Hand-over from the visit to a small firm that equips mountain and flood rescue teams. It builds to order, one aircraft per team, about 50 a year. It wants a heavy-lift hexacopter drone with folding arms, to bring stretchers, pumps and food to places that people now reach on foot.

**Lifting**
- 100 kg on a sling, let go on command in flight.
- 12 minutes of hover with that load, a fifth of the charge left.
- 610 N of lift from any rotor for gusts and recoveries; the structure must stand it.
- 92 kg ready to fly with batteries, as four people carry it.

**Room**
- Flies from a cleared circle of 5.5 m.
- Folded, it stands on a truck bed 2.4 m square, under a cover 1.3 m high. Two people fold and unfold it without tools.

**What the teams already own**
- Folding blades, 63 x 24 inch, in both hands: 0.3 kg each, root 42 mm wide and 12 mm thick, bored for a 12 mm bush, tip 748 mm from the pivot.
- Slide-in 18-cell packs, 66.6 V and 27 Ah, 130 x 330 x 100 mm, 7 kg. All must be changed from one end of the aircraft, without tools.

**Use**
- Rain, dust and frost, and summer days of 35 °C.
- Landings on rough ground, without the load: up to twice its own weight, on one side first.
- A team has no second aircraft, so a bent leg must be changed with hand tools.
- The pilot must see the drop point and speak to the people there.
- Anyone beside the aircraft must be able to make it dead by hand, and the pilot from a distance.

The designer's answer:

**What the load asks of six rotors**

I size everything for a heavier aircraft than the brief wants, because my weight list already comes to about 111 kg. With the load that is 211 kg, or 345 N a rotor. The blades fix the disc: pivots 52 mm from the shaft give 1600 mm over the tips. Ideal power is T^1.5/√(2ρA) = 2.89 kW a rotor. At a figure of merit of 0.75 it is 3.85 kW, which at about 1560 rpm is 23.6 N m. With a little over a tenth lost in motors and controllers, hover takes about 25.8 kW.

That decides the batteries. Three packs hold 5.4 kWh and give under 11 minutes to the reserve, even with their lower weight. Four hold 7.2 kWh and give 7.2 x 0.8 / 25.8 h = 13.4 minutes. I take four.

In a regular hexagon the neighbouring rotors stand as far apart as each stands from the centre. I set 1650 mm, which leaves 50 mm between discs and makes the aircraft 4.9 m over the tips. Three rotors turn each way, so that their torques cancel.

**Which way the arms fold**

The joint lies 712 mm out, just beyond the canopy, with 938 mm from there to the rotor. If the arms fold down from their height of 962 mm, the pod's nose needs 1029 mm and meets the ground. If they fold up, the aircraft stands 2 m high. They fold sideways, through 115°. The pods then lie within a circle of about 2.15 m, and the canopy's crown at 1156 mm stays the highest point.

The price is that a folded arm crosses the next arm's line 869 mm out, beyond that arm's own joint. No arm can go right in alone; two people bring all six in by stages.

At 610 N the joint carries 610 x 0.938 = 572 N m. The faces press together at the top, and two vertical pins pull about 37 mm lower, so each pin takes 7.7 kN. One is a 10 mm shoulder screw, which sees 49 MPa in double shear. The other is the lock. A straight pin needs clearance and would rattle under a pulsing rotor, so mine has a 1:6 taper, drawn into a bronze bush by its own M8 thread and turned by a T-handle. A sprung catch drops into the pin's rim only when the arm is open and the pin home. Its sensor bars arming otherwise. Both hinge halves are milled from 7075, as the lugs and the crest of the joint face are the most stressed metal in the arm.

The arm is a bought carbon tube, 50 x 45 mm. At the root block's mouth it sees 766 N m over 4220 mm³, or 182 MPa. A 40 x 35 tube would see 295 MPa and be half as stiff. The root blocks sit between two 7075 plates 66 mm apart. The lower one, 2.28 mm thick, reaches about 90 MPa where its spokes are drilled for the load beams. The upper one is pressed by thrust and could buckle, so it has 3.42 mm.

**The pods**

A geared motor would be smaller, but it means six gearboxes to keep oiled and sealed. I drive the propellers directly, with a bought stator of 147 x 30 mm and a 42-pole magnet ring. At 610 N the same sum as for hover asks for 42 N m. A stator 25 mm long gives 41 at peak, 1 too few, and its rating of 24 leaves hover only 0.4. At 30 mm the peak is 41 x 30 / 25 = 49 N m and the rating 28.8. Wound for 38 rpm a volt it gives 0.251 N m an amp, so the peak takes 195 A, within the 200 A controller, and 2050 rpm takes 54 V before losses.

The shaft runs in two sealed 6004 bearings. The bell is closed on top against rain, and a fan under its cap draws air up through the motor deck and blows it out over the windings. The controller's fins stand in an opening in the pod's keel, in the outside air. Each blade turns on a 10 mm shoulder screw between hub and strap. Its pull is about 4 kN at 2050 rpm, or 26 MPa in the screw.

**Batteries, load and stop**

The packs lie side by side under the hub and come out at the tail, behind a drop-down door with two quarter-turn latches. Acetal rails lead each one onto a fixed plug, and a sprung latch holds it. Hover draws about 387 A, shared by four 300 A plugs. Two copper busbars feed the arms through 150 A fuses. The leads cross each fold in a conduit, with a loose twist in the arm that gives length as it folds.

The sling's weight goes up two M8 rods to beams bolted under the root blocks, not through the battery floor. The bought release hangs the load on a pivoted beam near its pivot, so the bolt holds only a fifth, 196 N. Drawing it takes about 225 N by estimate, and the actuator gives 350 N.

Each pack stays on only while it sees a supervised earth line. A button under the tail and a remote receiver each break both channels of that line. Eight radio stop buttons on stakes come with each aircraft, four for either end of its flight. The same receiver obeys them only while the flight controller reports the aircraft on the ground, or a bystander could drop it out of the air. The bought gimbal hangs under the nose. Its camera's centre of mass lies about 6 mm off the pitch axis, 0.015 N m against the motor's 0.1. A horn loudspeaker hangs under the bay.

**Legs that can be changed**

Twice 111 kg on one skid is 2180 N, or 726 N on each of its three struts. They lean 20°, so 248 N bends them, with 169 N m at the cross tube. A 3/4 inch tube with a 1.2 mm wall would see 598 MPa and bend. In 1 1/8 inch it is 249 MPa there and about 265 MPa at the brace's bolt hole, and 7075 takes that, as it yields at about 500 MPa. Struts are bolted and never glued. Six M5 bolts release one side of the gear from the aircraft, and two more free each strut from its skid and brace.

**Making fifty a year**

Each aircraft has six pods, so 300 shells and 300 caps a year justify injection moulds: ASA, 2 mm walls, 1° of draft. The canopy, at 50, is thermoformed, with 3° of draft and 9 mm corners. Plates, doors and rails are laser-cut, gear tubes sawn, the bolted ones drilled in jigs, highly loaded fittings milled, and small guards and sleeves printed in nylon powder, which needs no tool.

Assembly starts on the lower plate with busbars and fuses, then root blocks with their bonded stubs, load beams, bay, legs and upper plate. The arms come complete with their motors. Propellers, canopy, packs and the bay's doors go on last. For service the canopy lifts off after eight screws from below.

**Check against the brief**

- 100 kg in hover: to be tested. On paper it takes 23.6 of 28.8 N m, and 25.3 at a figure of merit of 0.7, but the motors' cooling is only estimated, so a thrust stand comes first.
- Release in flight: to be tested under full load.
- 12 minutes: 13.4 calculated for 15 °C at sea level and about 13 at 35 °C, to be tested with the heavier legs, which shorten it. Mountain air does too, so I need the teams' greatest height to work it out.
- 610 N a rotor: to be tested. On paper it takes 42 of the motor's 49 N m, and 54 V before losses; the thrust stand must show that packs near their reserve still give that. Arm, joint and hub need a proof load.
- 92 kg: missed, at about 111 kg. Much of the excess is aluminium where laminate would be lighter. With the packs out, four people carry 111 - 4 x 7 = 83 kg, and more once the new legs and camera are in; will the buyer accept that?
- 5.5 m circle: met, 4.9 m.
- Truck bed: met, about 2.15 m across and 1.16 m high.
- Folding without tools: to be tried by two people. Everything is worked by hand, but only with all arms moved in stages, and a taper wedged in flight may not come free by its 50 mm handle. The handle must then be longer.
- The teams' blades: met, 52 + 748 = 800 mm to the tip. Their packs: the size fits, 130 mm in lanes 132 mm wide, but the brief doesn't say that they have the grooved foot, plug, latch and switching line I have drawn. The buyer must lend me one, and I fit the bay and the stop to it. Packs from one end without tools: met if they are as drawn.
- Rain, dust, frost and 35 °C: to be tested. Motor cooling is only estimated, and the bay is vented.
- Landing at twice its weight: missed on rough ground, and to be drop-tested on level ground. The struts hold by calculation if all three share the load; one that took it all, on a stone under the skid's end, would bend. A sliding touchdown also bends the thin braces, which I haven't covered. Struts, skids and braces need thicker walls, to be worked out for both cases, and they will weigh more.
- Leg changed with hand tools: to be tested with a bent one, which may jam in the fittings it passes through and have to be sawn. A whole side comes down for it.
- Seeing the drop point and speaking there: missed with a long load, otherwise to be tested. The camera turns straight down, but a long load can hide the point, and the loudspeaker has to be heard over the rotors. A second camera, out on an arm, must look past the load, to be tried with a stretcher that turns on its sling.
- Stop from a distance: to be tested, each channel by itself.
- Stop by hand: missed where no radio stop buttons are set out, as after a forced landing, otherwise to be tested. While the rotors turn, the button under the tail can be reached only by going in under the blades, 1.1 m up. So four radio buttons stand 3.5 m from the middle of each landing place, 1 m outside the blades, and anyone on that circle is at most 2 x 3.14 x 3.5 / 8 = 2.7 m from one. They must also work when the aircraft has tipped over. Where there are none, only the pilot's remote stop is left. That isn't what the brief asks, so this stays open until the buyer says whether it may serve. The model that follows has neither the second camera nor the stronger legs, and I can't release it before both are in and the buyer has agreed to the weight and answered on height, packs and stop.

design.py (build123d, millimetres) builds the pieces and their assembly, and ends with product, the parts list, where each made piece names the folder of its shop programs. Its other words: bodies: what moves as one, the first standing still; joins: how the copies of a body hold; joints: a tree, each at 0 in the pose drawn; stops: copies that meet at the end of a range; cables: drawn only; order: each copy with the way it comes from, and how far; show: about six seconds of the product at work; carries: the load of its use; yearly: how many are made in a year; spec: the ratings, loads, sizes and flows of such a product; drives: what moves each axis; tools: tool points with their payload; balances: it walks, flies, swims or balances. Part 1 of 5:

FILE: design.py
"""Heavy-lift rescue hexacopter: 100 kg of payload under six 63 inch rotors on folding arms. The nose points to -Y."""

import functools
import math

from build123d import *


# ---------------------------------------------------------------- layout
ARMS = 6
ARM_STEP = 360 / ARMS
ARM_Z = 962  # axis of the arms above the floor
FOLD_R = 712  # joint faces of the folds, from the centre
ROTOR_R = 1650
PROP_R = 800
PROP_SKEW = -3.7
TUBE_D, TUBE_BORE = 50, 45  # 3K carbon tube
GLUE = 0.3  # bond line round a tube, on the diameter
LEAD = 0.5  # lead-in chamfer of bores and spigots
CLEAR = {3: 3.4, 4: 4.5, 5: 5.5, 6: 6.6, 8: 9}  # clearance holes, ISO 273
PITCH = {3: 0.5, 4: 0.7, 5: 0.8, 6: 1, 8: 1.25}

# ---------------------------------------------------------------- canopy
RIM = [(0, -516), (324, -326), (452, -120), (583, -36), (583, 36), (452, 120), (324, 326), (340, 467), (248, 520), (0, 440)]  # left half, nose to tail
RIM_Z = 934  # the canopy's origin, above the floor
CROWN_Z = 222
ARCH_R = 915  # the roof is an arch fore and aft
BAND_X, BAND_W, BAND_FLARE = 165, 56, 0.22  # a sloping band on each side of its level middle; the bands part toward the tail
BAND_SLOPE, WING_SLOPE = 8, 21  # fall of the band, and of the roof beyond it
FACET_Z, FACET_RISE, FACET_SLOPE = 76, 0.09, 38  # bevel over each front cheek: its lower edge at the front corner, the climb of that edge, its slope
CANOPY_T, CANOPY_DRAFT, CANOPY_CORNER = 2.25, 3, 9
NOTCH_W = 56  # arches over the arms
ANTENNA_Y, ANTENNA_D, ANTENNA_Z, ANTENNA_H = 413, 27, 136, 34
FOOT_D, FOOT_BORE, FOOT_TOP = 33, 27, 3
FOOT_HOLE, FOOT_PAD, FOOT_PAD_Y = FOOT_D + GLUE, (70, 66, 2), -25  # each foot comes up through the roof, and its pad is glued under it
COMPASS, COMPASS_AT, COMPASS_EAR, COMPASS_BOSS, COMPASS_PILOT = (40, 40, 14), (0, -48, -10), (26, 2), 9, (3.4, 15)  # hangs on the front foot, 370 from the busbars

# ---------------------------------------------------------------- pod covers; origin on the arm's axis under the motor, +X outward
COVER_T, COVER_DRAFT, COVER_SEAM, COVER_ROUND = 2, 1, 0.2, 0.8
COWL_X, COWL_END, COWL_W, COWL_TOP, COWL_R, COWL_BEVEL = -150, -72, 104, 80, 16, 3  # the block round the tube clamp
NECK_X, NECK_TOP = -100, 70  # the cap steps down between the block and the bell
KEEL_Z, POD_TOP, BELL_GAP = -34, 60, 2.5
POD_STATIONS = (66, 35, 0, -40, COWL_END)
# height, nose x, and the half widths at POD_STATIONS; the nose doesn't tuck in under the bell
POD_LEVELS = [(KEEL_Z, 84, (24, 29, 30, 29, 28)), (0, 90, (52, 71, 77, 67, COWL_W / 2)), (POD_TOP, 91.5, (56, 78, 85, 75, COWL_W / 2 + 1.5))]
COWL_EAR, COWL_BOSS_D, COWL_BOSS_H, COWL_TAB_D, COWL_PILOT = (-140, 54.9), 8, 16, 10, (3.45, 3.2)  # ISO 7049 ST4.2
BROW, SILL_Z, LOUVRE, LOUVRE_Z, LOUVRE_STEP = (74, 3, 64), 29, (24, 5), 44, 11
NECK_RIB, NECK_RIB_X = (4, 1.2, 50), (-93, -82)  # upright ribs on the neck's flanks: wide, proud, high
FLANK_HOLE, FLANK_HOLE_AT = 6, (-15, 45)
KEEL_WINDOW = (82, 94)  # the keel is open round the controller's fins, which stand in the outside air; the motor draws its own air in beside them
SHELL_SCREW, CAP_SCREW = (25, 60), (-115, 18)
WELL_D, WELL_WALL, WELL_FLOOR = 8.5, 1.3, 3
LAMP_X, LAMP_D, LAMP_NECK = 60, 34, 16

# ---------------------------------------------------------------- propeller; origin on the rotor's axis
PIVOT_X, PIVOT_D, BUSH_D = 52, 10, 12
ROOT_W, ROOT_T, ROOT_END, ROOT_DRAFT = 42, 12, 80, 1
BLADE_Z = 139
BLADE_FOLD = 93
# radius, chord, sweep aft, rise, pitch angle, thickness
BLADE_ROWS = [(72, 38, 0, 0, 0, 11), (90, 42, 1, 0, 5, 11.5), (112, 56, 4, 0, 14, 11.5), (145, 80, 8, 0, 22, 11), (200, 96, 10, 0, 24, 10), (300, 96, 5, 2, 18, 8.5), (450, 78, 0, 3, 12.5, 6.5),
              (610, 56, -6, 1, 9.5, 4.6), (720, 42, -7, -5, 8, 3.4), (770, 28, -2, -12, 7.5, 2.6), (PROP_R, 10, 6, -18, 7.5, 1.8)]
AEROFOIL = [(0, 0, 0), (0.03, 1.5, 0.5), (0.45, 1.1, 2), (0.75, 0.4, 0.9), (1, 0, 0)]  # Bezier poles: part of the chord, thickness, camber
BLADE_LAND, BLADE_CAMBER = 0.8, 0.05  # blunt edges, and camber over chord: 320 N of lift at 1500 rpm, 610 N at 2050

HUB_Z, HUB_T, STRAP_T, WASHER_T, WASHER_D = 118, 14, 8, 1, 36
HUB_TOP = HUB_Z + HUB_T + ROOT_T + 2 * WASHER_T
HUB_STOP = PIVOT_X - ROOT_W / 2 * (1 + math.sin(math.radians(BLADE_FOLD - 90))) / math.cos(math.radians(BLADE_FOLD - 90))  # the folded blade's neck meets the block here
HUB_SCREW, HUB_WINDOW_X, HUB_WINDOW_D = (15.5, 9), 24, 7
STRAP_R, STRAP_WAIST, STRAP_HOLE, HEAD_SINK = 19, 32, 12, 4
PIVOT_L, PIVOT_SINK, PIVOT_BORE = 25, 3, PIVOT_D + 0.03  # ISO 7379 shoulder screw in reamed holes
PIVOT_END = HUB_TOP + STRAP_T - PIVOT_SINK - PIVOT_L  # its locking nut is tightened against the shoulder, in a pocket under the hub
NUT_POCKET, NUT_ROOM, NUT_BOSS = 21, 14, 19  # for a socket spanner; the nut's end stands in a boss of the rotor cap
DISC_SPRING, SPRING_ROOM, SEAT_GAP = (20, 10.2, 0.5, 1.15), 0.8, 0.25  # DIN 2093, pressed to 0.8: its 220 N set the blade's friction
BLADE_SEAT = HUB_Z + HUB_T - SEAT_GAP
PIVOTS = [(PIVOT_X, 0), (-PIVOT_X, 0)]

# ---------------------------------------------------------------- motor
BELL_D, BELL_BORE, BELL_Z = 160, 155, 68
CAP_Z, CAP_RIM, CAP_SPIGOT, CAP_SEAT_D = 112, 3, 8, 64
VANES, VANE_W, VANE_H, FAN_EYE = 12, 3, 5, 52  # a fan under the cap draws air up through deck and base, and drives it down the windings and out of the gap under the bell
FAN_THROAT, FAN_ROUND = 104, 4.5  # inside the windings its vanes are as deep as the cap's spigot
BELL_PIN, BELL_PINS, BELL_NOTCH = (3, 6), 3, (3.175, 5.6)  # pins in the ring clock it in notches of the cap, and drive it when frost eases its press fit
STATOR_D, STATOR_BORE, STATOR_Z, STACK, SLOTS, POLES, AIR_GAP, END_TURN = 147, 96, 71, 30, 36, 42, 0.7, 6
SHAFT_D, BEARING_D, BEARING_W, INNER_RING_D = 20, 42, 12, 27  # 6004, sealed, with C3 clearance for the press fits
BEARING_Z, BEARING_SPAN = 50, 36
BEARING_TOP = BEARING_Z + BEARING_SPAN + BEARING_W
PILOT_D, PILOT_Z, LIP_D, SHOULDER_D = 52, 45, 37, 100
CIRCLIP_T, GROOVE_D, GROOVE_W, GROOVE_Z = 1.75, 44.5, 1.85, BEARING_Z - 0.3  # DIN 472; it stands clear of the lower bearing
WAVE_WASHER = (41.6, 35, 0.5, 2)  # outside, bore, thick, fitted height: it preloads the bearings through the lower outer ring, which floats
BASE_SCREW_R, BASE_WINDOW, SPOKE_W = 37, (26, 44), 13
FLANGE_D, FLANGE_T, SPIGOT_L, COLLAR_D = 48, 9, 12, 26  # the shaft is solid, as rain reaches its top through the hub
RETAINER_T, RETAINER_R = 4, 6

# ---------------------------------------------------------------- pod frame
SADDLE_X, SADDLE_T, SADDLE_W, SADDLE_GAP, SADDLE_CROWN, SADDLE_NOTCH = (-136, -94), 14, 74, 1, 31, 44
CLAMP_Y, POD_STRAP_R, POD_STRAP_EAR, DOWEL_D, DOWEL_SEAT, DOWEL_L = 30.5, 29.5, 11, 4, 3.97, 8
TUBE_END = -84
DECK_Z, DECK_T = 50.5, 8
DECK_TOP = DECK_Z + DECK_T
DECK_HALF = [(72, 20), (52, 26), (33, 67), (16, 67), (4, 52), (-30, 52), (-100, 43), (-145, 43)]
DECK_RIB, DECK_RIB_H, DECK_RIB_END, DECK_WINDOW = 5, 17, 34, (26, 22)  # a rib under each edge takes the rotor's pulsing moment past the air windows to the saddles
ESC_SIZE, ESC_TOP, ESC_POST, SENSE_SOCKET = (84, 72, 30), 36, (32, 41), (10, 29)
FINS, FIN, FIN_STEP, FIN_Z = 15, (76, 1.2), 5, KEEL_Z
ARM_PLUG, ARM_PLUG_Z, ARM_PLUG_IN, ARM_PLUG_OUT = (26, 13), 14.5, 10, 18  # it passes through the arm tube
PHASE_X, PHASE_SLOT, LEADS_WALL, LEADS_FLANGE = 62, (32, 12), 1.2, (2, 1.5)  # the motor's leads rise through the deck's unloaded nose, in a sleeve; its flange: wide, thick
BAFFLE_T, BAFFLE_GAP, BAFFLE_TAIL = 1, 1.7, (-86, 47)  # closes the pod over the deck, so that the motor can't breathe its own exhaust

# ---------------------------------------------------------------- folds; origin on the arm's axis in the joint face
FOLD = 115
HALF_L, COLLAR_R, CHEEK, TUBE_SEAT, CABLE_BORE = 68, 30.5, 20, 6, 44
RIDGE_W, RIDGE_Z, WAIST_X, WAIST_Z, PORT_X = 12, 34.5, 47, 31, 58  # the screws on the ridges close the ports through which the glue is injected
LOCATE_X, LOCATE_HOLE = 27, 5.1  # a screw under each half pins its tube deep in the socket, where the tube's bending has died away
PIN_Y, PIN_LUG, STOP_REACH = 47, 11, 22  # each pin carries 7.7 kN at peak thrust
LOCK_Y, LOCK_LUG = -PIN_Y, PIN_LUG
CHEEK_ROUND, RIB_ROUND, RIB_BLEND = 4.5, 6, 12  # each tongue runs on as a filleted rib that tapers into the outer collar
EAR_Z, TONGUE_Z, SLOT_PLAY, LOCK_PLAY, SLOT_BACK, FORK_LEAD = (-34, 16), (-16, 2), 0.1, 0.3, 0.5, 1.5
BUSH_FLANGE, BUSH_LEAD = 1, 1  # the lead-in clears the bend under a wrapped bush's flange
# The lock pin runs in both ears, and its thread draws a 1:6 taper into a bronze bush in the tongue: that takes up play and tolerance, and wedges it against shaking loose
LOCK_D, LOCK_FOOT_D, LOCK_TAPER, LOCK_BUSH, LOCK_THROAT = 12.5, 8.5, 1 / 6, (15, 16), 11
LOCK_THREAD, LOCK_THREAD_Z, LOCK_OUT = 8, -25, 37
LOCK_HEAD, LOCK_HEAD_Z, HANDLE, HANDLE_Z = 14, (18, 40), (5, 50), 34  # a spring pin through the head is its handle
# A sprung catch on the outer half drops into a pocket in the pin's rim, which it finds only with the arm open and the pin home; its sensor reports just that depth
LOCK_RIM, LOCK_RIM_H, LOCK_POCKET, LOCK_POCKETS = 20, 8, (5, 2), 8
CATCH_D, CATCH_PITCH, CATCH_PIN, CATCH_TRAVEL, CATCH_THREAD, CATCH_HEX, CATCH_SENSOR, CATCH_KNOB = 8, 1, 4, 4, 15, (10, 5), (14, 10), (18, 17)  # index plunger GN 817.6
CATCH_Z, CATCH_GAP, CATCH_POST_X, CATCH_POST_R, CATCH_NUT_H = LOCK_HEAD_Z[0] + LOCK_RIM_H / 2, 1, 12, 7, 4
SENSE_X, SENSE_HOLE = 36, 5  # the sensor, 4 across, is passed out of the arm here, and the hole sealed
LANYARD_D, LANYARD_RING, LANYARD_TAB = 1.5, (14.5, 1.5), (10, 0.8, 14, 3)  # a wire ties the pin to its hinge, by a ring that turns under the handle
LOCK_RING, LOCK_GROOVE, LOCK_RING_Z, RING_LEAD = (10, 1.5), (10.1, 2), 8, 0.7  # an O-ring, squeezed by a fifth, keeps out grit and brakes the pin
EAR_SLANT = 14
# A folded arm is held 630 from its hinge by a stay, which hooks over its tube and is pinned in the empty lock fork of the next arm
STAY_T, STAY_EYE, STAY_WALL, STAY_MOUTH, STAY_PLAY, STAY_STOW, STAY_BOSS = 12, 18, 14, 49, 0.3, 56, 14
CONDUIT_D, GUARD_BORE, GUARD_L, GUARD_FLARE = 22, 34, 12, 4  # the leads cross the fold in a slit conduit, fast in the inner half and sliding in the outer
ANCHOR_L, ANCHOR_WALL, ANCHOR_RIB, ANCHOR_PEG = 33, 3.5, (21, 1), (3, 3, 16.5)  # two like halves close round it, and the locating screw keeps them in; without them the arm plug passes
BOOT_T, BOOT_SQUEEZE = 10, 1  # foam closes each arch of the canopy round its arm

# ---------------------------------------------------------------- hub
BLOCK, BLOCK_L, ROOT_ROWS, ROOT_Y, BLOCK_WINDOW, BLOCK_SEAT = 66, 112, (290, 338, 386), 26, (34, 46), 3
BLOCK_R = ROOT_ROWS[1]
ROOT_DOWEL, ROOT_DOWEL_Y, ROOT_DOWEL_IN = (6, 12), 16, 8.6  # two in each plate locate a block and take its shear
ROOT_PIN_FLOAT = 0.4  # the second of each pair stands in a short slot across the arm, so that both go in
STUB_R = BLOCK_R - BLOCK_L / 2 + BLOCK_SEAT
PLATE_T, UPPER_T = 2.28, 3.42
FLOOR_Z, ROOF_Z = ARM_Z - BLOCK / 2, ARM_Z + BLOCK / 2
BELLY_Z, TOP_Z = FLOOR_Z - PLATE_T, ROOF_Z + UPPER_T
UPPER_FLAT, UPPER_OPENING, WINDOW_R, SPOKE_HALF = 350, 190, (128, 245), 38
WEB_R, WEB_L, WEB_TAB, WEB_TAB_X, TAB_PLAY = 318, 284, 30, 80, 0.2
STANDOFF_D, STANDOFF_R, STANDOFF_Y, STANDOFF_TAP = 11.1, 112, 265, 15  # 7/16 inch bar
TRIM_OUT, TRIM_IN, TRIM_Z = 3, 9, (922.5, 935)
LUG_PLACES, LUG_W, LUG_H, LUG_SCREW = [(0, 0.25), (1, 0.3), (5, 0.7), (8, 0.55)], 30, 26, 18  # side of the rim, and how far along it
CLINCH_D, CLINCH_BODY, CLINCH_H = 5.4, 7.9, 2  # self-clinching nut M4: hole, body, height
# lightening windows in the left half of the lower plate: wing, tail corner and nose
OUTER_WINDOWS = [[(412, -128), (558, -24), (558, 24), (412, 128)], [(112, 374), (306, 374), (314, 454), (246, 493), (112, 450)], [(62, -452), (150, -400), (122, -345), (62, -345)]]
LINER_T, LINER_EDGE, LINER_PLAY = 0.25, 11, 1  # insulating film over the lower plate: it shuts hands and spray out of the hub
LINER_SLIT, LUG_SLIT, PLUG_SLIT = 0.6, 24, 17  # its cable ways are slit crosswise, so that finished leads pass with their lugs and plugs

# ---------------------------------------------------------------- landing gear
SKID_X, SKID_Z, SKID_L, STRUT_STEP, SPLAY = 635, 27.5, 1108, 200, 20
GEAR_D, BRACE_D, GEAR_WALL, GEAR_PLAY = 28.575, 19.05, 1.2, 0.125  # 1 1/8 and 3/4 inch tube; the cross bolts squeeze the sockets shut, and a bent leg can be changed
CROSS_Z, BRACE_Z = 668, 530
SLEEVE_D, SLEEVE_BORE, SLEEVE_GAP = 2 * SKID_Z, 27.6, 2
TEE_R, TEE_L, TEE_FLAT, TEE_SEAT, TEE_REACH, TEE_BOLT, BOLT_HOLE = 17.6, 50, 17, 16.5, 55, 38, CLEAR[5]
CROSS_FACE, CROSS_SHIFT, CROSS_SEAT, CROSS_REACH, CROSS_BOLT = 27, 5, 23, 62, 45
BOSS_R, BRACE_BOSS_R, BRACE_REACH, CROSS_CHAMFER = 17.4, 12.7, 42, 4
SOCKET_T, SOCKET_SHOULDER, SOCKET_SEAT, SOCKET_REACH, SOCKET_BOLT, SOCKET_PAD = 5, 19, 12, 60, 40, (-13, 38)
CLAMP_T, CLAMP_R, CLAMP_SCREW_Y, CLAMP_WINDOW, CLAMP_X, SLING_DROP, SLING_R, SLING_HOLE = 12, 18, 11, (25, 12), 279, 52, 9, 9

# ---------------------------------------------------------------- bay
BAY_X, BAY_Y, BAY_Z, SHEET_T, BEND_R = 295, 292, 704, 1.21, 1.5
BAY_FLOOR = BAY_Z + SHEET_T
BEND = BEND_R + SHEET_T
BAY_H = BELLY_Z - BAY_Z
LIP_Z, LIP_W, HEADER_Z, DOOR_TOP, DOOR_SCREW_X, DOOR_SCREW_Z = -17, 574, 113, 128, 250, (-9, 121)  # heights from the tray's underside
VENT_D, VENT_STEP, VENT_ROW, VENT_ROWS = 16, 32, 23, 5
TAB_W, TRAY_TAB, TRAY_SCREW, SOCKET_NOTCH = 21, (54, 146), (307, 130), (104, 60)  # the notches clear the leg sockets and their bolts
HEADER_TABS, HEADER_SCREW_Y = [(-260, 56), (0, 120), (260, 56)], 280  # middle and width
FLOOR_SLOT, FLOOR_STEP = (54, 26), 38
# Each pack slides in from the tail onto a fixed plug, and its latch drops into the floor. A groove round its foot takes the stop bar and the rails' caps, which hold it down
LANE, PACK, RUNNER, RUNNER_X, PACK_GROOVE, PACK_PLAY, PACK_OUT = 152, (130, 330, 100), 4, 36, 6, 0.4, 460
PACK_PLUG, PLUG_IN, PLUG_GAP, PLUG_RIM, PLUG_SCREW_X = (44, 22, 30), 12, 0.5, (2, 4), 15
GRIP_X, GRIP_Y, GRIP_D, GRIP_CHEEK = 50, 245, 20, (8, 44)  # the pack's handle reaches to the door
PACK_LATCH_Y, PACK_LATCH_D, PACK_LATCH_LIFT, PACK_LATCH_BOSS, PACK_LATCH_SLOT = 268, 5, 6, (16, 28), (9, 5.5)
RAIL_W, RAIL_H, RAIL_Y, RAIL_POINT = 20, 10, (-218, 250), (4, 30)  # the point leads a pack into its lane
BAR_H, RAIL_CAP_W, RAIL_CAP_Y, STOP_BAR_L, STOP_BAR_WINDOW = 5, 30, 125, 574, (28, 34)  # stop bar and caps lie on the rails
STOW_X, STOW_Z, STOW_STUD, STOWED_STAYS = (-165, 0, 165), 168, (5, 45), 2  # the stays ride on the tail's header, in pairs under wing nuts
LIVE_Z, LIVE_D, LIVE_BEZEL, LIVE_BARREL, LIVE_NUT = 146, 16, (18, 2), 26, (19, 2.5)  # a lamp in each header is lit while the busbars are live
HINGE, HINGE_X, HINGE_Z, HINGE_GAP, HINGE_HOLE, DOOR_OPEN = (50, 30, 1.1, 4.6), 200, -2, 4, (8.8, 17), 172  # the tail door drops on two butt hinges: long, wide, thick, knuckle
LATCH_X, LATCH_FLATS, LATCH_FLANGE, LATCH_DEEP, LATCH_PAWL = 7 * VENT_STEP, 14, (21, 3), 7, (24, 12, 2)  # two quarter-turn latches in its top row of vents hook behind the header
SENSOR_Y, SENSOR_SCREW, GROMMET = 100, 22, (20, 15, 1.5, 24, 2)  # grommet: hole, bore, panel, flange and its thickness
BELLY_WAYS = [(-28, -233), (28, -233)]  # cables drop here, ahead of the packs, through grommets that pass their plugs
WHIP_D, WHIP_L = 13, 110  # the radio's two antennas hang under the tray, clear of its metal
BEAM, BEAM_W, SIDE_BEAM_L, CROSS_BEAM_L, ROD_Y, ROD_L, ROD_TOP = 22.225, 15.875, 500, 356, 27, 310, 917
BEAM_HOLE, BEAM_HOLE_STEP = 12, 20  # along the beams' neutral axis
LOAD_BLOCK, LOAD_BLOCK_Z, LOAD_WAIST = (46, 76, 14), 629, 14  # thick, and the width and height of its foot; a nut on each rod bears on the foot, beside the waist
# The cargo release is screwed to the foot, and the rods' nuts clamp the two together. The sling hangs on a beam close to its pivot, and the beam's tip rests on the bolt with a fifth of the load
RELEASE_FLANGE, RELEASE_SCREW_X, RELEASE_X, RELEASE_W, RELEASE_H, RELEASE_MOUTH = 8, 16.5, (-130, 36), 32, 76, (16, 44)
HOOK_PIVOT, HOOK_PIN, HOOK_R, HOOK_T, HOOK_L, HOOK_TIP, HOOK_OPEN = (18, -62), 10, 10, 8, 92, (12, 8), 90
BOLT_D, BOLT_L, BOLT_LAP, BOLT_STROKE = 10, 40, 6, 10

# ---------------------------------------------------------------- electrics
BAR_T, MINUS_R, MINUS_W, MINUS_POST, PLUS_R, PLUS_POST, PLUS_POST_R, TERMINALS = 4.76, 82, 18, 15, 40, 35, 20, 12
STUD, FUSE_STUD = (6, 16), (5, 25)  # pressed into the bars, so that each lug lies on solid copper
FUSE_D, FUSE_H, FUSE_NUT_H = 18, 10, 8  # bolt-on fuses under the plus lugs of arms and converters
# The deck is stiff and stands on eight posts, so that it rings far above the rotors' 17 to 50 Hz; the flight controller damps its own sensors
AVIONICS_HALF, AVIONICS_T, DECK_POSTS, DECK_POST_H = [(84, 140), (84, 76), (134, 44)], PLATE_T, [(75, 130), (92, 53)], 20
AVIONICS_TOP = TOP_Z + DECK_POST_H + AVIONICS_T
MODULES = {"Flight controller": ((0, 0), (130, 70, 24)), "Radio": ((0, -98), (104, 66, 24)), "RTK receiver": ((108, 0), (46, 70, 20)), "Stop receiver": ((-108, 0), (46, 70, 20))}  # place, size
CONVERTER_Y, CONVERTER, CONVERTER_EAR = 308, (84, 48, 22), (48, 2)  # ears: from the middle, thick
BOARDS, BOARD_T, BOARD_EDGE, SPACER_H = {"Hub board": (62, (124, 40)), "Pack board": (110, (124, 52))}, 1.6, 5, 10  # one for each converter: its place aft, and its size
AVIONICS_WINDOW, AVIONICS_WINDOW_Y = (70, 44), 98
SOCKET_H = 5
PLUG_ROW = [-42.5 + 17 * k for k in range(6)]
BOARD_PLUGS = {"Hub board": {"supply": [(-48, 10)], "bus 1": [(x, -10) for x in PLUG_ROW]},
               "Pack board": {"supply": [(48, -20)], "bus 2": [(x, 14) for x in PLUG_ROW], "stop": [(-38, -7), (-21, -7)], "sense": [(-3, -7)]}}
CAMERA_Y, CAMERA_DROP, CAMERA_SCREW = -415, 100, 24
STUB_AT, BULKHEAD_HOLE = (-70, 385), 12.4  # the stop receiver's antenna looks down from the tail
STOP_AT, STOP_HOLE, STOP_TRAVEL, STOP_D, STOP_THREAD, STOP_PANEL, STOP_NUT_H = (70, 385), 16.2, 4, 16, 9.5, 2, 4
STOP_COLLAR, STOP_COLLAR_H, STOP_HEAD, STOP_HEAD_H, STOP_RISE, STOP_DEEP, STOP_BLOCK, STOP_TAB = 20, 5, 30, 14, 27, 28, (8.8, 17.8), (2.8, 0.5, 6)

UP = (Align.CENTER, Align.CENTER, Align.MIN)
DOWN = (Align.CENTER, Align.CENTER, Align.MAX)


def sin(a):
    return math.sin(math.radians(a))


def cos(a):
    return math.cos(math.radians(a))


def tan(a):
    return math.tan(math.radians(a))


def turned(x, y, a):
    return x * cos(a) - y * sin(a), x * sin(a) + y * cos(a)


def both(x, y):
    return [(x, y), (x, -y)]


def four(x, y):
    return [(x, y), (-x, y), (-x, -y), (x, -y)]


def inset(points, by):
    """An anticlockwise polygon with every side moved inward."""
    out = []
    for a, b, c in zip(points[-1:] + points[:-1], points, points[1:] + points[:1]):
        m, n = (Vector(p[1] - q[1], q[0] - p[0]).normalized() for p, q in ((a, b), (b, c)))
        step = (m + n) * (by / (1 + m.dot(n)))
        out.append((b[0] + step.X, b[1] + step.Y))
    return out


# ================================================================ canopy
RIM_LOOP = RIM + [(-x, y) for x, y in RIM[-2:0:-1]]


def rim_face(by):
    """The canopy's plan, set in by so much."""
    with BuildSketch() as plan:
        Polygon(*inset(RIM_LOOP, by), align=None)
        fillet(plan.vertices(), CANOPY_CORNER)
    return plan.sketch


def under_roof(wall):
    """All that lies one wall or more under the roof: the arch, and the same arch tipped sideways for bands and wings."""
    knees = [(0, CROWN_Z, 0), (BAND_X, CROWN_Z, BAND_SLOPE), (BAND_X + BAND_W, CROWN_Z - BAND_W * tan(BAND_SLOPE), WING_SLOPE)]
    with BuildPart() as roof:
        Box(1300, 1200, 2 * CROWN_Z + 20)
        for x, z, slope in knees:
            aft, radius = BAND_FLARE * tan(slope) * ARCH_R, ARCH_R / cos(slope)
            for side in (1, -1) if slope else (1,):
                centre = (side * (x - radius * sin(slope)), aft, z + aft * aft / (2 * ARCH_R) - radius * cos(slope))
                with Locations(Plane(centre, x_dir=(-side * sin(slope), 0, -cos(slope)), z_dir=(side * cos(slope), 0, -sin(slope)))):
                    Cylinder(radius - wall, 4000, mode=Mode.INTERSECT)
    return roof.part


def facet(wall):
    """What the bevel takes off the left cheek; the wing's front wall runs on into it."""
    corner, notch, tip = (Vector(*p) for p in RIM[1:4])
    along = (notch - corner).normalized()
    inward = Vector(-along.Y, along.X)
    normal = (Vector(0, 0, 1) - inward * tan(FACET_SLOPE) - along * FACET_RISE).normalized()
    start = corner + inward * FACET_Z * tan(CANOPY_DRAFT) + Vector(0, 0, FACET_Z)
    edge, wing = along + Vector(0, 0, FACET_RISE), (tip - notch).normalized()
    front = Vector(wing.Y, -wing.X) * cos(CANOPY_DRAFT) + Vector(0, 0, sin(CANOPY_DRAFT))
    with BuildPart() as cut:
        with Locations(Plane(start + edge * 90 - normal * wall, x_dir=edge, z_dir=normal)):
            Box(600, 400, 200, align=UP)
        split(bisect_by=Plane(notch - front * wall, z_dir=front))
    return cut.part


@functools.cache
def canopy_core():
    """The canopy with sharp edges, one corner radius under its skin."""
    bevel, roof = facet(CANOPY_CORNER), under_roof(CANOPY_CORNER)
    low, high = ([(x, y, z) for x, y in inset(RIM_LOOP, CANOPY_CORNER / cos(CANOPY_DRAFT) + z * tan(CANOPY_DRAFT))] for z in (-30, CROWN_Z + 10))
    walls = [low, high] + [[low[k - 1], low[k], high[k], high[k - 1]] for k in range(len(low))]
    with BuildPart() as core:
        add(Solid(Shell([Face(Wire.make_polygon(corners)) for corners in walls])))
        add([bevel, bevel.mirror(Plane.YZ)], mode=Mode.SUBTRACT)
        add(roof, mode=Mode.INTERSECT)
    return core.part


@functools.cache
def canopy_body(wall=0.0, below=0.0):
    """The canopy as a solid; with a wall, the room inside it."""
    core = canopy_core()
    with BuildPart() as body:
        add(core)
        offset(amount=CANOPY_CORNER - wall)
        split(bisect_by=Plane.XY.offset(-below))
    return body.part


def make_canopy():
    outside, room = canopy_body(), canopy_body(CANOPY_T, 5)
    with BuildPart() as canopy:
        add(outside)
        add(room, mode=Mode.SUBTRACT)
        for k in range(ARMS):
            with BuildSketch(Plane.YZ.rotated((0, 0, k * ARM_STEP)).offset(400)):
                with Locations((0, ARM_Z - RIM_Z - NOTCH_W / 2)):
                    SlotCenterToCenter(NOTCH_W, NOTCH_W, rotation=90)
            extrude(amount=200, mode=Mode.SUBTRACT)
        with Locations(*both(0, ANTENNA_Y)):
            Cylinder(FOOT_HOLE / 2, CROWN_Z, align=UP, mode=Mode.SUBTRACT)
    return canopy.part


# ================================================================ pod covers
def pod_body(wall):
    """The boat under the motor, with its tail; with a wall, the room inside it."""
    levels = []
    for (z, nose, widths), lift, side in zip(POD_LEVELS, (wall, wall / 2, wall), (wall / 2, wall, wall)):
        rear = COWL_X - z * tan(COVER_DRAFT)
        half = [*zip(POD_STATIONS, widths), (rear + COWL_BEVEL, widths[-1]), (rear, widths[-1] - COWL_BEVEL)]
        corners = inset([(x, -y) for x, y in half[::-1]] + [(nose, 0)] + half, side)
        corners = [(x + (wall - side) * (1 if x < COWL_END - wall else -max(x, 0) / nose), y) for x, y in corners]  # both ends are steeper than the flanks
        with BuildSketch(Plane.XY.offset(z + lift)) as level:
            with BuildLine():
                Spline(*corners[2:-2])
                Polyline(*corners[-3:], *corners[:3])
            make_face()
        levels.append(level.sketch.face())
    with BuildPart() as body:
        loft(levels, ruled=True)
    return body.part


def cowl_length(wall, end, top):
    """A length of the cap from its rear face, with round shoulders and bevelled ends."""
    with BuildPart() as body:
        with BuildSketch():
            with Locations((COWL_X + wall, 0)):
                Rectangle(end - COWL_X - 2 * wall, COWL_W - 2 * wall, align=(Align.MIN, Align.CENTER))
        extrude(amount=top - wall)
        draft(body.faces().filter_by(Axis.Z, reverse=True), Plane.XY, COVER_DRAFT)
        fillet(body.edges().filter_by(Axis.X).group_by(Axis.Z)[-1], COWL_R - wall)
        ends = body.faces().sort_by(Axis.X)
        chamfer([e for e in ends[0].edges() + ends[-1].edges() if e.center().Z > 1], COWL_BEVEL - 0.6 * wall)
    return body.part


def cowl_body(wall):
    """The block over the tube clamp and its lower neck, run on past the seam; with a wall, the room inside them."""
    block, neck = cowl_length(wall, NECK_X, COWL_TOP), cowl_length(wall, COWL_END + 20, NECK_TOP)
    with BuildPart() as body:
        add([block, neck])
    return body.part


def cover_seam(back=0.0):
    """Where the cap meets the boat; its normal points to the nose."""
    return Plane((COWL_END - back, 0, 0), x_dir=(0, 1, 0), z_dir=(cos(COVER_DRAFT), 0, -sin(COVER_DRAFT)))


def cap_place():
    """What the cap takes over, above the tube's axis."""
    with BuildPart() as place:
        Box(500, 300, 200, align=UP)
        split(bisect_by=cover_seam(), keep=Keep.BOTTOM)
    return place.part


def drafted(places, d, z, height):
    """Cones that widen from the height z; a negative height hangs down."""
    with BuildPart() as cones:
        with Locations(*[Location((x, y, z), (0 if height > 0 else 180, 0, 0)) for x, y in places]):
            Cone(d / 2, d / 2 + abs(height) * tan(COVER_DRAFT), abs(height), align=UP)
    return cones.part


def screw_wells(place, z, height):
    """A pair of wells for screw heads, their floors at z."""
    with BuildPart() as wells:
        add(drafted(both(*place), WELL_D, z, height))
        fillet(wells.edges().filter_by_position(Axis.Z, z - 1, z + 1), COVER_T / 4)
    return wells.part


def bell_room(wall):
    return drafted([(0, 0)], BELL_D + 2 * (BELL_GAP + wall), POD_TOP, 30)


def cowl_ears(d, height):
    """Round-ended ears on both sides of the tail, tapering away from the seam."""
    with BuildPart() as ears:
        with BuildSketch():
            with Locations((COWL_EAR[0], 0)):
                SlotCenterToCenter(2 * COWL_EAR[1], d, rotation=90)
        extrude(amount=abs(height), dir=(0, 0, height), taper=COVER_DRAFT)
    return ears.part


def tube_mouth():
    with BuildPart() as mouth:
        with BuildSketch(Plane.YZ.offset(COWL_X - 5)):
            Circle(TUBE_D / 2 + 0.5)
        extrude(amount=12)
    return mouth.part


def pod_moulding():
    boat, tabs = pod_body(0), cowl_ears(COWL_TAB_D, -WELL_FLOOR)
    with BuildPart() as hold:
        add(pod_body(COVER_T))
        add(drafted(both(*SHELL_SCREW), WELL_D + 2 * WELL_WALL, DECK_Z, KEEL_Z - DECK_Z), mode=Mode.SUBTRACT)
        fillet(hold.edges().filter_by(lambda e: e.bounding_box().max.Z < COVER_T or e.center().X < COWL_EAR[0]), COVER_ROUND)
    cuts = [hold.part, screw_wells(SHELL_SCREW, DECK_Z - WELL_FLOOR, KEEL_Z - DECK_Z), cap_place(), tube_mouth()]
    with BuildPart() as shell:
        add([boat, tabs])
        for cut in cuts:
            add(cut, mode=Mode.SUBTRACT)
        fillet(shell.edges().filter_by(lambda e: abs(e.center().X - COWL_EAR[0]) < 1 and -WELL_FLOOR - 1 < e.center().Z < -1 and abs(e.center().Y) < COWL_W / 2), COVER_T / 4)
        with Locations(*[(x, y, DECK_Z) for x, y in both(*SHELL_SCREW)], *both(*COWL_EAR)):
            Cylinder(CLEAR[4] / 2, 2 * WELL_FLOOR + 1, mode=Mode.SUBTRACT)
        with BuildSketch(Plane.XY.offset(KEEL_Z)):
            RectangleRounded(*KEEL_WINDOW, 3)
            with Locations((LAMP_X, 0)):
                Circle(LAMP_NECK / 2 + 0.2)
        extrude(amount=-KEEL_Z, mode=Mode.SUBTRACT)
    return shell.part


def make_pod_shell():
    moulding = pod_moulding()
    with BuildPart() as shell:
        add(moulding)
        with Locations(facing((FLANK_HOLE_AT[0], 0, FLANK_HOLE_AT[1]), (0, 1, 0))):
            Cylinder(FLANK_HOLE / 2, 2 * BELL_D, mode=Mode.SUBTRACT)
    return shell.part


def neck_ribs(wall):
    """Beads half sunk in the neck's flanks, and leaning with them; with a wall, the grooves behind them."""
    width, proud, height = NECK_RIB
    with BuildPart() as ribs:
        with BuildSketch():
            with Locations(*[p for x in NECK_RIB_X for p in both(x, COWL_W / 2 + proud - width / 2 - wall)]):
                Circle(width / 2)
        extrude(amount=height - wall, taper=COVER_DRAFT)
    return ribs.part


def make_pod_cap():
    block, bosses, ribs = cowl_body(0), cowl_ears(COWL_BOSS_D, COWL_BOSS_H), neck_ribs(0)
    with BuildPart() as room:
        add(cowl_body(COVER_T))
        fillet(room.edges().filter_by(lambda e: e.center().X < COWL_EAR[0] and e.center().Z > 1 and e.length > 2 * COWL_BEVEL), COVER_ROUND)
        add(drafted(both(*CAP_SCREW), WELL_D + 2 * WELL_WALL, DECK_TOP, 30), mode=Mode.SUBTRACT)
        add(bell_room(COVER_T), mode=Mode.SUBTRACT)
        fillet(room.edges().filter_by(GeomType.CIRCLE).filter_by(lambda e: e.bounding_box().min.Z > NECK_TOP - COVER_T - 0.01 and e.bounding_box().size.Z < 0.01), COVER_ROUND)
    cuts = [room.part, neck_ribs(COVER_T), bell_room(0), screw_wells(CAP_SCREW, DECK_TOP + WELL_FLOOR, 30), tube_mouth()]
    with BuildPart() as cap:
        add(block)
        add(bosses)
        fillet(new_edges(block, bosses, combined=cap.part).filter_by(lambda e: e.center().Z > 1), COVER_T / 4)
        with BuildSketch(Plane.YZ.offset(COWL_X - 2)):  # brow over the louvres, and sill under them
            with Locations((0, BROW[2]), (0, SILL_Z)):
                SlotOverall(*BROW[:2])
        extrude(amount=2 + COVER_T)
        fillet(cap.edges(Select.NEW), COVER_T / 4)
        add(ribs)
        for cut in cuts:
            add(cut, mode=Mode.SUBTRACT)
        split(bisect_by=cover_seam(COVER_SEAM), keep=Keep.BOTTOM)
        with Locations(*both(*COWL_EAR)):
            Cone(COWL_PILOT[0] / 2, COWL_PILOT[1] / 2, COWL_BOSS_H - COVER_T, align=UP, mode=Mode.SUBTRACT)
        with Locations(*[(x, y, DECK_TOP) for x, y in both(*CAP_SCREW)]):
            Cylinder(CLEAR[4] / 2, WELL_FLOOR, align=UP, mode=Mode.SUBTRACT)
        with BuildSketch(Plane.YZ.offset(COWL_X)):
            with Locations((0, LOUVRE_Z)):
                with GridLocations(LOUVRE_STEP, 0, 7, 1):
                    SlotOverall(*LOUVRE, rotation=90)
        extrude(amount=2 * COVER_T, mode=Mode.SUBTRACT)
    return cap.part


# ================================================================ blades
def blade_line(row, part, hand):
    """A point of the chord line, at that part of the chord from the leading edge, as seen from the pivot. Hand 1 turns anticlockwise."""
    r, chord, sweep, rise, angle, _ = row
    ahead = (0.5 - part) * chord
    return Vector(r - PIVOT_X, hand * (ahead * cos(angle) - sweep), rise + ahead * sin(angle))


def blade_section(row, hand):
    r, chord, *_, thick = row
    camber = BLADE_CAMBER * chord * (r > 2 * PIVOT_X)
    back, face = ([blade_line(row, part, hand) + Vector(0, 0, bow * camber + side * (swell * (thick - BLADE_LAND) + BLADE_LAND) / 2) for part, swell, bow in AEROFOIL] for side in (1, -1))
    return Face(Wire([Edge.make_bezier(*back), Edge.make_line(back[-1], face[-1]), Edge.make_bezier(*face), Edge.make_line(face[0], back[0])]))


def blade(hand):
    sections = [blade_section(row, hand) for row in BLADE_ROWS]
    with BuildPart() as part:
        with BuildSketch():
            Circle(ROOT_W / 2)
            Rectangle(ROOT_END - PIVOT_X, ROOT_W, align=(Align.MIN, Align.CENTER))
        extrude(amount=ROOT_T / 2, both=True, taper=ROOT_DRAFT)
        loft(sections)
        Cylinder(BUSH_D / 2 + 0.05, ROOT_T, mode=Mode.SUBTRACT)
    return part.part


def make_blade_cw():
    return blade(-1)


def make_blade_ccw():
    return blade(1)  # three rotors have this hand, or the aircraft couldn't hold its heading


# ================================================================ features that many pieces share
def facing(point, way):
    """A place for a hole or screw: on a face at that point, which looks that way."""
    return Location(Plane(point, z_dir=way))


def bore(d, depth, lead=LEAD):
    Cylinder(d / 2, depth, align=DOWN, mode=Mode.SUBTRACT)
    Cone(d / 2, d / 2 + lead, lead, align=DOWN, mode=Mode.SUBTRACT)


def tapped(d, depth):
    """A blind thread, drilled three pitches deeper."""
    Cylinder(d / 2, depth, align=DOWN, mode=Mode.SUBTRACT)
    Cylinder((d - PITCH[d]) / 2, depth + 3 * PITCH[d], align=DOWN, mode=Mode.SUBTRACT)


def holes(points, d):
    with Locations(*points):
        Circle(d / 2, mode=Mode.SUBTRACT)


def ring(outside, inside, z, height):
    with BuildPart() as part:
        with BuildSketch(Plane.XY.offset(z)):
            Circle(outside / 2)
            Circle(inside / 2, mode=Mode.SUBTRACT)
        extrude(amount=height)
    return part.part


def lathed(profile):
    """A face of (diameter, z) corners, to revolve about Z."""
    with BuildSketch(Plane.XZ) as section:
        Polygon(*[(d / 2, z) for d, z in profile], align=None)
    return section.sketch


def touch(point, radius, way):
    """Where a line from the point touches a circle about the origin."""
    a = math.atan2(point[1], point[0]) + way * math.acos(radius / math.hypot(*point))
    return radius * math.cos(a), radius * math.sin(a)


def circle_of(r, count, start=0):
    return [turned(r, 0, start + 360 * k / count) for k in range(count)]


# ================================================================ propeller hub
def make_hub():
    with BuildPart() as hub:
        with BuildSketch(Plane.XY.offset(HUB_Z)):
            SlotCenterToCenter(2 * PIVOT_X, ROOT_W)
        extrude(amount=BLADE_SEAT - HUB_Z)
        with Locations((0, 0, HUB_Z)):
            Box(2 * HUB_STOP, ROOT_W, HUB_TOP - HUB_Z, align=UP)
        with Locations(facing((0, 0, HUB_Z), (0, 0, -1))):
            bore(HUB_BORE, HUB_TOP - HUB_Z)
        with Locations(*[(x, y, HUB_TOP) for x, y in four(*HUB_SCREW)]):
            Hole(CLEAR[6] / 2)
        with Locations(*[(x, y, HUB_Z + HUB_T - SPRING_ROOM) for x, y in PIVOTS]):
            Cylinder(DISC_SPRING[0] / 2 + 0.25, SPRING_ROOM, align=UP, mode=Mode.SUBTRACT)
            bore(PIVOT_BORE, HUB_T, 0.3)
        with Locations(*[(x, y, PIVOT_END) for x, y in PIVOTS]):
            Cylinder(NUT_POCKET / 2, HUB_T, align=DOWN, mode=Mode.SUBTRACT)
        with BuildSketch(Plane.XZ):
            with Locations(*[(x, BLADE_Z) for x in (-HUB_WINDOW_X, 0, HUB_WINDOW_X)]):
                Circle(HUB_WINDOW_D / 2)
        extrude(amount=ROOT_W, both=True, mode=Mode.SUBTRACT)
    return hub.part


def make_hub_strap():
    with BuildPart() as strap:
        with BuildSketch(Plane.XY.offset(HUB_TOP)) as plan:
            with Locations(*PIVOTS):
                Circle(STRAP_R)
            Rectangle(2 * PIVOT_X, STRAP_WAIST)
            fillet(plan.vertices().filter_by(lambda v: abs(v.Y) > 1), 12)
        extrude(amount=STRAP_T)
        top = HUB_TOP + STRAP_T
        with Locations(*[(x, y, top - PIVOT_SINK) for x, y in PIVOTS]):
            Cylinder(17 / 2, PIVOT_SINK, align=UP, mode=Mode.SUBTRACT)
            bore(PIVOT_BORE, STRAP_T, 0.3)
        with Locations(*[(x, y, top) for x, y in four(*HUB_SCREW)]):
            CounterBoreHole(CLEAR[6] / 2, 11 / 2, HEAD_SINK)
        with Locations((0, 0, top)):
            Hole(STRAP_HOLE / 2)
    return strap.part


def make_friction_washer():
    return ring(WASHER_D, PIVOT_D + 0.3, 0, WASHER_T)


def make_pivot_spring():
    outside, inside, thick, free = DISC_SPRING
    section = lathed([(outside, 0), (outside, thick), (inside, free), (inside, free - thick)])
    with BuildPart() as disc:
        revolve(section, Axis.Z)
    return disc.part


# ================================================================ motor
BASE_TOP = STATOR_Z + STACK
BASE_SCREWS = circle_of(BASE_SCREW_R, 4, 45)
BASE_PILOT = [(PILOT_D - 2 * LEAD, PILOT_Z), (PILOT_D, PILOT_Z + LEAD), (PILOT_D, DECK_TOP), (SHOULDER_D, DECK_TOP), (SHOULDER_D, STATOR_Z)]
BASE_SEAT = [(STATOR_BORE - 2 * LEAD - 0.06, BASE_TOP), (STATOR_BORE - 0.06, BASE_TOP - LEAD), (STATOR_BORE - 0.06, STATOR_Z), (SHOULDER_D, STATOR_Z)]
BEARING_SEAT, FLOATING_SEAT, SEAT_STEP = BEARING_D - 0.02, BEARING_D + 0.02, BEARING_Z + BEARING_SPAN  # N7 for the upper bearing, G7 below it
BASE_BORE = [(FLOATING_SEAT + 2 * LEAD, PILOT_Z), (FLOATING_SEAT, PILOT_Z + LEAD), (FLOATING_SEAT, SEAT_STEP - 1), (BEARING_SEAT, SEAT_STEP), (BEARING_SEAT, BEARING_TOP),
             (LIP_D, BEARING_TOP), (LIP_D, BASE_TOP)]
CAP_FIT = BELL_BORE + 0.09  # pressed into the rotor ring
CAP_RIM_SIDE = [(CAP_FIT - 2 * LEAD, CAP_Z - CAP_SPIGOT), (CAP_FIT, CAP_Z - CAP_SPIGOT + LEAD), (CAP_FIT, CAP_Z), (BELL_D, CAP_Z)]
CAP_CROWN = [(CAP_SEAT_D, HUB_Z), (CAP_SEAT_D + 6, HUB_Z - 1.5), (BELL_D - 2, CAP_Z + CAP_RIM), (BELL_D, CAP_Z + CAP_RIM - 1)]
CAP_HOLLOW = BELL_BORE - 6
CAP_INSIDE = [(FAN_EYE, CAP_Z - CAP_SPIGOT), (FAN_EYE, CAP_Z), (SHAFT_D + 2 * LEAD, CAP_Z), (SHAFT_D, CAP_Z + LEAD), (SHAFT_D, HUB_Z)]
BELL_PIN_SEAT = BELL_PIN[0] - 0.03

BELL_PIN_PLACES = [facing((x, y, CAP_Z - CAP_SPIGOT / 2), (x, y, 0)) for x, y in circle_of(BELL_D / 2, BELL_PINS, 180 / VANES)]
SHAFT_END, SHAFT_TOP, SEAT_D, SPIGOT_D = BEARING_Z + 0.3, CAP_Z + SPIGOT_L, SHAFT_D + 0.01, SHAFT_D + 0.04
HUB_BORE = SPIGOT_D + 0.04
RETAINER_SCREWS = circle_of(RETAINER_R, 3)


def shaft_side(stock=0.0):
    """The shaft from its lower end to the flange, with grinding stock on the bearing seat."""
    d = SEAT_D + stock
    return [(d - 2 * LEAD, SHAFT_END), (d, SHAFT_END + LEAD), (d, BEARING_TOP), (COLLAR_D, BEARING_TOP), (COLLAR_D, CAP_Z - FLANGE_T), (FLANGE_D, CAP_Z - FLANGE_T), (FLANGE_D, CAP_Z)]


SHAFT_SPIGOT = [(SPIGOT_D - 2 * LEAD, SHAFT_TOP), (SPIGOT_D, SHAFT_TOP - LEAD), (SPIGOT_D, CAP_Z), (FLANGE_D, CAP_Z)]


def air_windows(inside):
    """Four windows between the spokes that carry the base's screws."""
    with BuildSketch() as windows:
        Circle(BASE_WINDOW[1])
        Circle(inside, mode=Mode.SUBTRACT)
        for a in (45, 135):
            Rectangle(SHOULDER_D, SPOKE_W, rotation=a, mode=Mode.SUBTRACT)
        fillet(windows.vertices().filter_by(lambda v: math.hypot(v.X, v.Y) > PILOT_D / 2), 6)
    return windows.sketch


def make_motor_base():
    section, windows = lathed(BASE_PILOT + BASE_SEAT[-2::-1] + BASE_BORE[::-1]), air_windows(BASE_WINDOW[0] + 0.5)
    with BuildPart() as base:
        revolve(section, Axis.Z)
        with Locations((0, 0, GROOVE_Z)):
            Cylinder(GROOVE_D / 2, GROOVE_W, align=DOWN, mode=Mode.SUBTRACT)
        with BuildSketch(Plane.XY.offset(DECK_TOP)):
            add(windows)
        extrude(amount=BASE_TOP - DECK_TOP, mode=Mode.SUBTRACT)
        with Locations(*[facing((x, y, DECK_TOP), (0, 0, -1)) for x, y in BASE_SCREWS]):
            tapped(6, 12)
    return base.part


def fan_pockets():
    with BuildSketch(Plane.XY.offset(CAP_Z - CAP_SPIGOT)) as pockets:
        Circle(CAP_HOLLOW / 2)
        Circle(FAN_EYE / 2 + VANE_W, mode=Mode.SUBTRACT)
        with PolarLocations(0, VANES):
            Rectangle(BELL_D, VANE_W, align=(Align.MIN, Align.CENTER), mode=Mode.SUBTRACT)
        holes(PIVOTS, NUT_BOSS)
        fillet(pockets.vertices(), FAN_ROUND)
    return pockets.sketch


def make_rotor_cap():
    section, pockets = lathed(CAP_RIM_SIDE + CAP_CROWN[::-1] + CAP_INSIDE[::-1]), fan_pockets()
    over_windings = ring(CAP_HOLLOW, FAN_THROAT, CAP_Z - CAP_SPIGOT, CAP_SPIGOT - VANE_H)
    with BuildPart() as cap:
        revolve(section, Axis.Z)
        extrude(pockets, CAP_SPIGOT, dir=(0, 0, 1), mode=Mode.SUBTRACT)
        add(over_windings, mode=Mode.SUBTRACT)
        with BuildSketch(Plane.XY.offset(CAP_Z - CAP_SPIGOT)):
            with PolarLocations(BELL_BORE / 2, BELL_PINS, 180 / VANES):
                Rectangle(2 * BELL_PIN[1], BELL_NOTCH[0])
        extrude(amount=BELL_NOTCH[1], mode=Mode.SUBTRACT)
        with Locations(*[(x, y, HUB_Z) for x, y in four(*HUB_SCREW)]):
            Hole(CLEAR[6] / 2)
        with Locations(*[(x, y, CAP_Z) for x, y in PIVOTS]):
            Cylinder(NUT_ROOM / 2, HUB_Z - CAP_Z, align=UP, mode=Mode.SUBTRACT)
    return cap.part


def make_rotor_ring():
    section = lathed([(BELL_BORE, BELL_Z), (BELL_D, BELL_Z), (BELL_D, CAP_Z), (BELL_BORE + 2 * LEAD, CAP_Z), (BELL_BORE, CAP_Z - LEAD)])
    with BuildPart() as iron:
        revolve(section, Axis.Z)
        with Locations(*BELL_PIN_PLACES):
            Cylinder(BELL_PIN_SEAT / 2, BELL_PIN[1], align=DOWN, mode=Mode.SUBTRACT)
    return iron.part


def make_motor_shaft():
    section = lathed([(0, SHAFT_END)] + shaft_side() + SHAFT_SPIGOT[-2::-1] + [(0, SHAFT_TOP)])
    with BuildPart() as shaft:
        revolve(section, Axis.Z)
        with Locations(*[(x, y, CAP_Z) for x, y in four(*HUB_SCREW)]):
            Cylinder(6 / 2, FLANGE_T, align=DOWN, mode=Mode.SUBTRACT)
        with Locations(*[facing((x, y, SHAFT_END), (0, 0, -1)) for x, y in RETAINER_SCREWS]):
            tapped(4, 10)
    return shaft.part


def make_retainer():
    with BuildPart() as disc:
        with BuildSketch():
            Circle(COLLAR_D / 2)
            holes(RETAINER_SCREWS, CLEAR[4])
        extrude(amount=RETAINER_T)
    return disc.part


SPACER_L = BEARING_SPAN - BEARING_W
OUTER_SPACER_L = SPACER_L - WAVE_WASHER[3]
INNER_SPACER, OUTER_SPACER = (25, SHAFT_D + 0.1), (BEARING_D - 0.1, LIP_D + 0.5)  # outside, bore


def make_inner_spacer():
    return ring(*INNER_SPACER, 0, SPACER_L)


def make_outer_spacer():
    return ring(*OUTER_SPACER, 0, OUTER_SPACER_L)


def make_bearing_spring():
    outside, inside, thick, high = WAVE_WASHER
    wave = (high - thick) / 2
    rims = [Edge.make_spline([(*turned(d / 2, 0, a), wave + wave * cos(3 * a)) for a in range(0, 360, 10)], periodic=True) for d in (inside, outside)]
    with BuildPart() as spring:
        extrude(Face.make_surface_from_curves(*rims), thick, dir=(0, 0, 1))
    return spring.part


def make_bearing_inner():
    return ring(INNER_RING_D, SHAFT_D, 0, BEARING_W)


def make_bearing_outer():
    return ring(BEARING_D, INNER_RING_D + 0.2, 0, BEARING_W)


def make_circlip():
    with BuildPart() as clip:
        with BuildSketch():
            Circle(GROOVE_D / 2)
            with Locations((0, -0.8)):
                Circle(GROOVE_D / 2 - 3.3, mode=Mode.SUBTRACT)
            with Locations(*[(x, -17.8) for x in (-6.2, 6.2)]):
                Circle(2.8)
                Circle(1.25, mode=Mode.SUBTRACT)
            Rectangle(7, GROOVE_D, align=(Align.CENTER, Align.MAX), mode=Mode.SUBTRACT)
        extrude(amount=CIRCLIP_T)
    return clip.part


YOKE_R, TOOTH_W, SHOE_R, COIL_W = 53, 5.5, 71.5, 9


def make_stator_stack():
    with BuildPart() as stack:
        with BuildSketch(Plane.XY.offset(STATOR_Z)):
            Circle(STATOR_D / 2)
            Circle(SHOE_R, mode=Mode.SUBTRACT)
            with PolarLocations(SHOE_R, SLOTS, 180 / SLOTS):
                Rectangle(6, 2.5, mode=Mode.SUBTRACT)
            with PolarLocations((YOKE_R + SHOE_R) / 2, SLOTS):
                Rectangle(SHOE_R - YOKE_R + 1, TOOTH_W)
            Circle(YOKE_R)
            Circle(STATOR_BORE / 2, mode=Mode.SUBTRACT)
        extrude(amount=STACK)
    return stack.part


def make_stator_windings():
    with BuildPart() as coil:
        with BuildSketch(Plane.YZ.offset(YOKE_R + 1)):
            with Locations((0, STATOR_Z + STACK / 2)):
                RectangleRounded(COIL_W, STACK + 2 * END_TURN - 2, 3)
                Rectangle(TOOTH_W, STACK, mode=Mode.SUBTRACT)
        extrude(amount=SHOE_R - YOKE_R - 2)
    links = ring(2 * YOKE_R + 12, 2 * YOKE_R + 4, STATOR_Z - END_TURN, 3)
    with BuildPart() as windings:
        with PolarLocations(0, SLOTS):
            add(coil.part)
        add(links)
    return windings.part


def make_magnet_ring():
    face = STATOR_D / 2 + AIR_GAP
    with BuildPart() as magnets:
        with BuildSketch(Plane.XY.offset(STATOR_Z - 1)):
            Circle(BELL_BORE / 2 - 0.05)
            Circle(face, mode=Mode.SUBTRACT)
            with PolarLocations(face, POLES):
                Rectangle(5, 1.6, mode=Mode.SUBTRACT)
        extrude(amount=STACK + 2)
    return magnets.part


# ================================================================ pod frame
def make_pod_saddle():
    with BuildPart() as saddle:
        with BuildSketch(Plane.YZ):
            with Locations((0, SADDLE_GAP / 2)):
                Rectangle(SADDLE_W, DECK_Z - SADDLE_GAP / 2, align=UP[1:])
            with Locations((0, SADDLE_CROWN)):
                RectangleRounded(SADDLE_NOTCH, DECK_Z, 7, align=UP[1:], mode=Mode.SUBTRACT)
            Circle(TUBE_D / 2, mode=Mode.SUBTRACT)
        extrude(amount=SADDLE_T / 2, both=True)
        with Locations(*[(x, y, DECK_Z) for x, y in both(0, CLAMP_Y)]):
            Hole(CLEAR[5] / 2)
        with Locations((0, 0, SADDLE_CROWN)):
            Hole(DOWEL_SEAT / 2)
    return saddle.part


def make_pod_strap():
    with BuildPart() as strap:
        with BuildSketch(Plane.YZ) as section:
            Circle(POD_STRAP_R)
            Rectangle(SADDLE_W, 2 * POD_STRAP_EAR)
            fillet(section.vertices().filter_by(lambda v: 1 < abs(v.X) < POD_STRAP_R - 1 and v.Y < 0), 7)
            Circle(TUBE_D / 2, mode=Mode.SUBTRACT)
            with Locations((0, -SADDLE_GAP / 2)):
                Rectangle(2 * SADDLE_W, SADDLE_W, align=UP[1:], mode=Mode.SUBTRACT)
        extrude(amount=SADDLE_T / 2, both=True)
        with Locations(*both(0, CLAMP_Y)):
            Hole(5 / 2)
    return strap.part


CLAMP_SCREWS = [p for x in SADDLE_X for p in both(x, CLAMP_Y)]
DECK_TAPS = four(*ESC_POST) + both(*SHELL_SCREW) + both(*CAP_SCREW)


def deck_plan():
    with BuildSketch() as plan:
        Polygon(*DECK_HALF, *[(x, -y) for x, y in DECK_HALF[::-1]], align=None)
        fillet(plan.vertices().filter_by(lambda v: v.X > 0 or v.X < SADDLE_X[0]), 7)
    return plan.sketch


def deck_ribs():
    """Along both edges, from the tail to beside the front motor screws."""
    edge = [(DECK_RIB_END, DECK_HALF[-3][1]), *DECK_HALF[-3:-1], (DECK_HALF[-1][0] + 7, DECK_HALF[-1][1])]
    with BuildSketch() as ribs:
        Polygon(*edge, *[(x, y - DECK_RIB) for x, y in edge[::-1]], align=None)
        mirror(about=Plane.XZ)
    return ribs.sketch


def make_motor_deck():
    plan, ribs, windows = deck_plan(), deck_ribs(), air_windows(PILOT_D / 2 - 1)
    with BuildPart() as deck:
        with BuildSketch():
            add(plan)
            holes([(0, 0)], PILOT_D + 0.3)
            add(windows, mode=Mode.SUBTRACT)
            with Locations((PHASE_X, 0)):
                SlotOverall(*PHASE_SLOT, rotation=90, mode=Mode.SUBTRACT)
            with Locations((sum(SADDLE_X) / 2, 0)):
                RectangleRounded(*DECK_WINDOW, 7, mode=Mode.SUBTRACT)
            holes(BASE_SCREWS, CLEAR[6])
            holes(CLAMP_SCREWS, CLEAR[5])
            holes(DECK_TAPS, 4)
        extrude(amount=DECK_T)
        extrude(ribs, DECK_RIB_H, dir=(0, 0, -1))
    return deck.part


def make_air_baffle():
    _, nose, widths = POD_LEVELS[-1]
    side = list(zip(POD_STATIONS, widths))
    edge = inset([(x, -y) for x, y in side[::-1]] + [(nose, 0)] + side, COVER_T + BAFFLE_GAP)
    with BuildPart() as baffle:
        with BuildSketch():
            with BuildLine():
                for k in range(0, len(edge) - 1, 2):
                    ThreePointArc(*edge[k:k + 3])
                Polyline(edge[-1], (edge[-1][0], BAFFLE_TAIL[1]), *both(*BAFFLE_TAIL), (edge[0][0], -BAFFLE_TAIL[1]), edge[0])
            make_face()
            holes([(0, 0)], SHOULDER_D + 0.6)
            with Locations((PHASE_X, 0)):
                SlotOverall(*PHASE_SLOT, rotation=90, mode=Mode.SUBTRACT)
        extrude(amount=BAFFLE_T)
    return baffle.part


def make_lead_sleeve():
    outside, (rim, thick) = [size - GLUE for size in PHASE_SLOT], LEADS_FLANGE
    with BuildPart() as sleeve:
        with BuildSketch():
            SlotOverall(*outside, rotation=90)
        extrude(amount=DECK_T + BAFFLE_T)
        chamfer(sleeve.edges().group_by(Axis.Z)[-1], 0.3)
        with BuildSketch():
            SlotOverall(*[size + 2 * rim for size in PHASE_SLOT], rotation=90)
        extrude(amount=-thick)
        with BuildSketch():
            SlotOverall(*[size - 2 * LEADS_WALL for size in outside], rotation=90)
        extrude(amount=2 * DECK_T, both=True, mode=Mode.SUBTRACT)
        fillet(sleeve.faces().sort_by(Axis.Z)[0].inner_wires()[0].edges(), LEADS_WALL)
    return sleeve.part


def arm_plug_section(play):
    """On the controller's rear face; two cut corners key it."""
    with BuildSketch(Plane.YZ.offset(-ESC_SIZE[0] / 2)) as section:
        with Locations((0, ARM_PLUG_Z)):
            Rectangle(ARM_PLUG[0] + play, ARM_PLUG[1] + play)
        chamfer(section.vertices().group_by(Axis.Y)[0], 3)
    return section.sketch
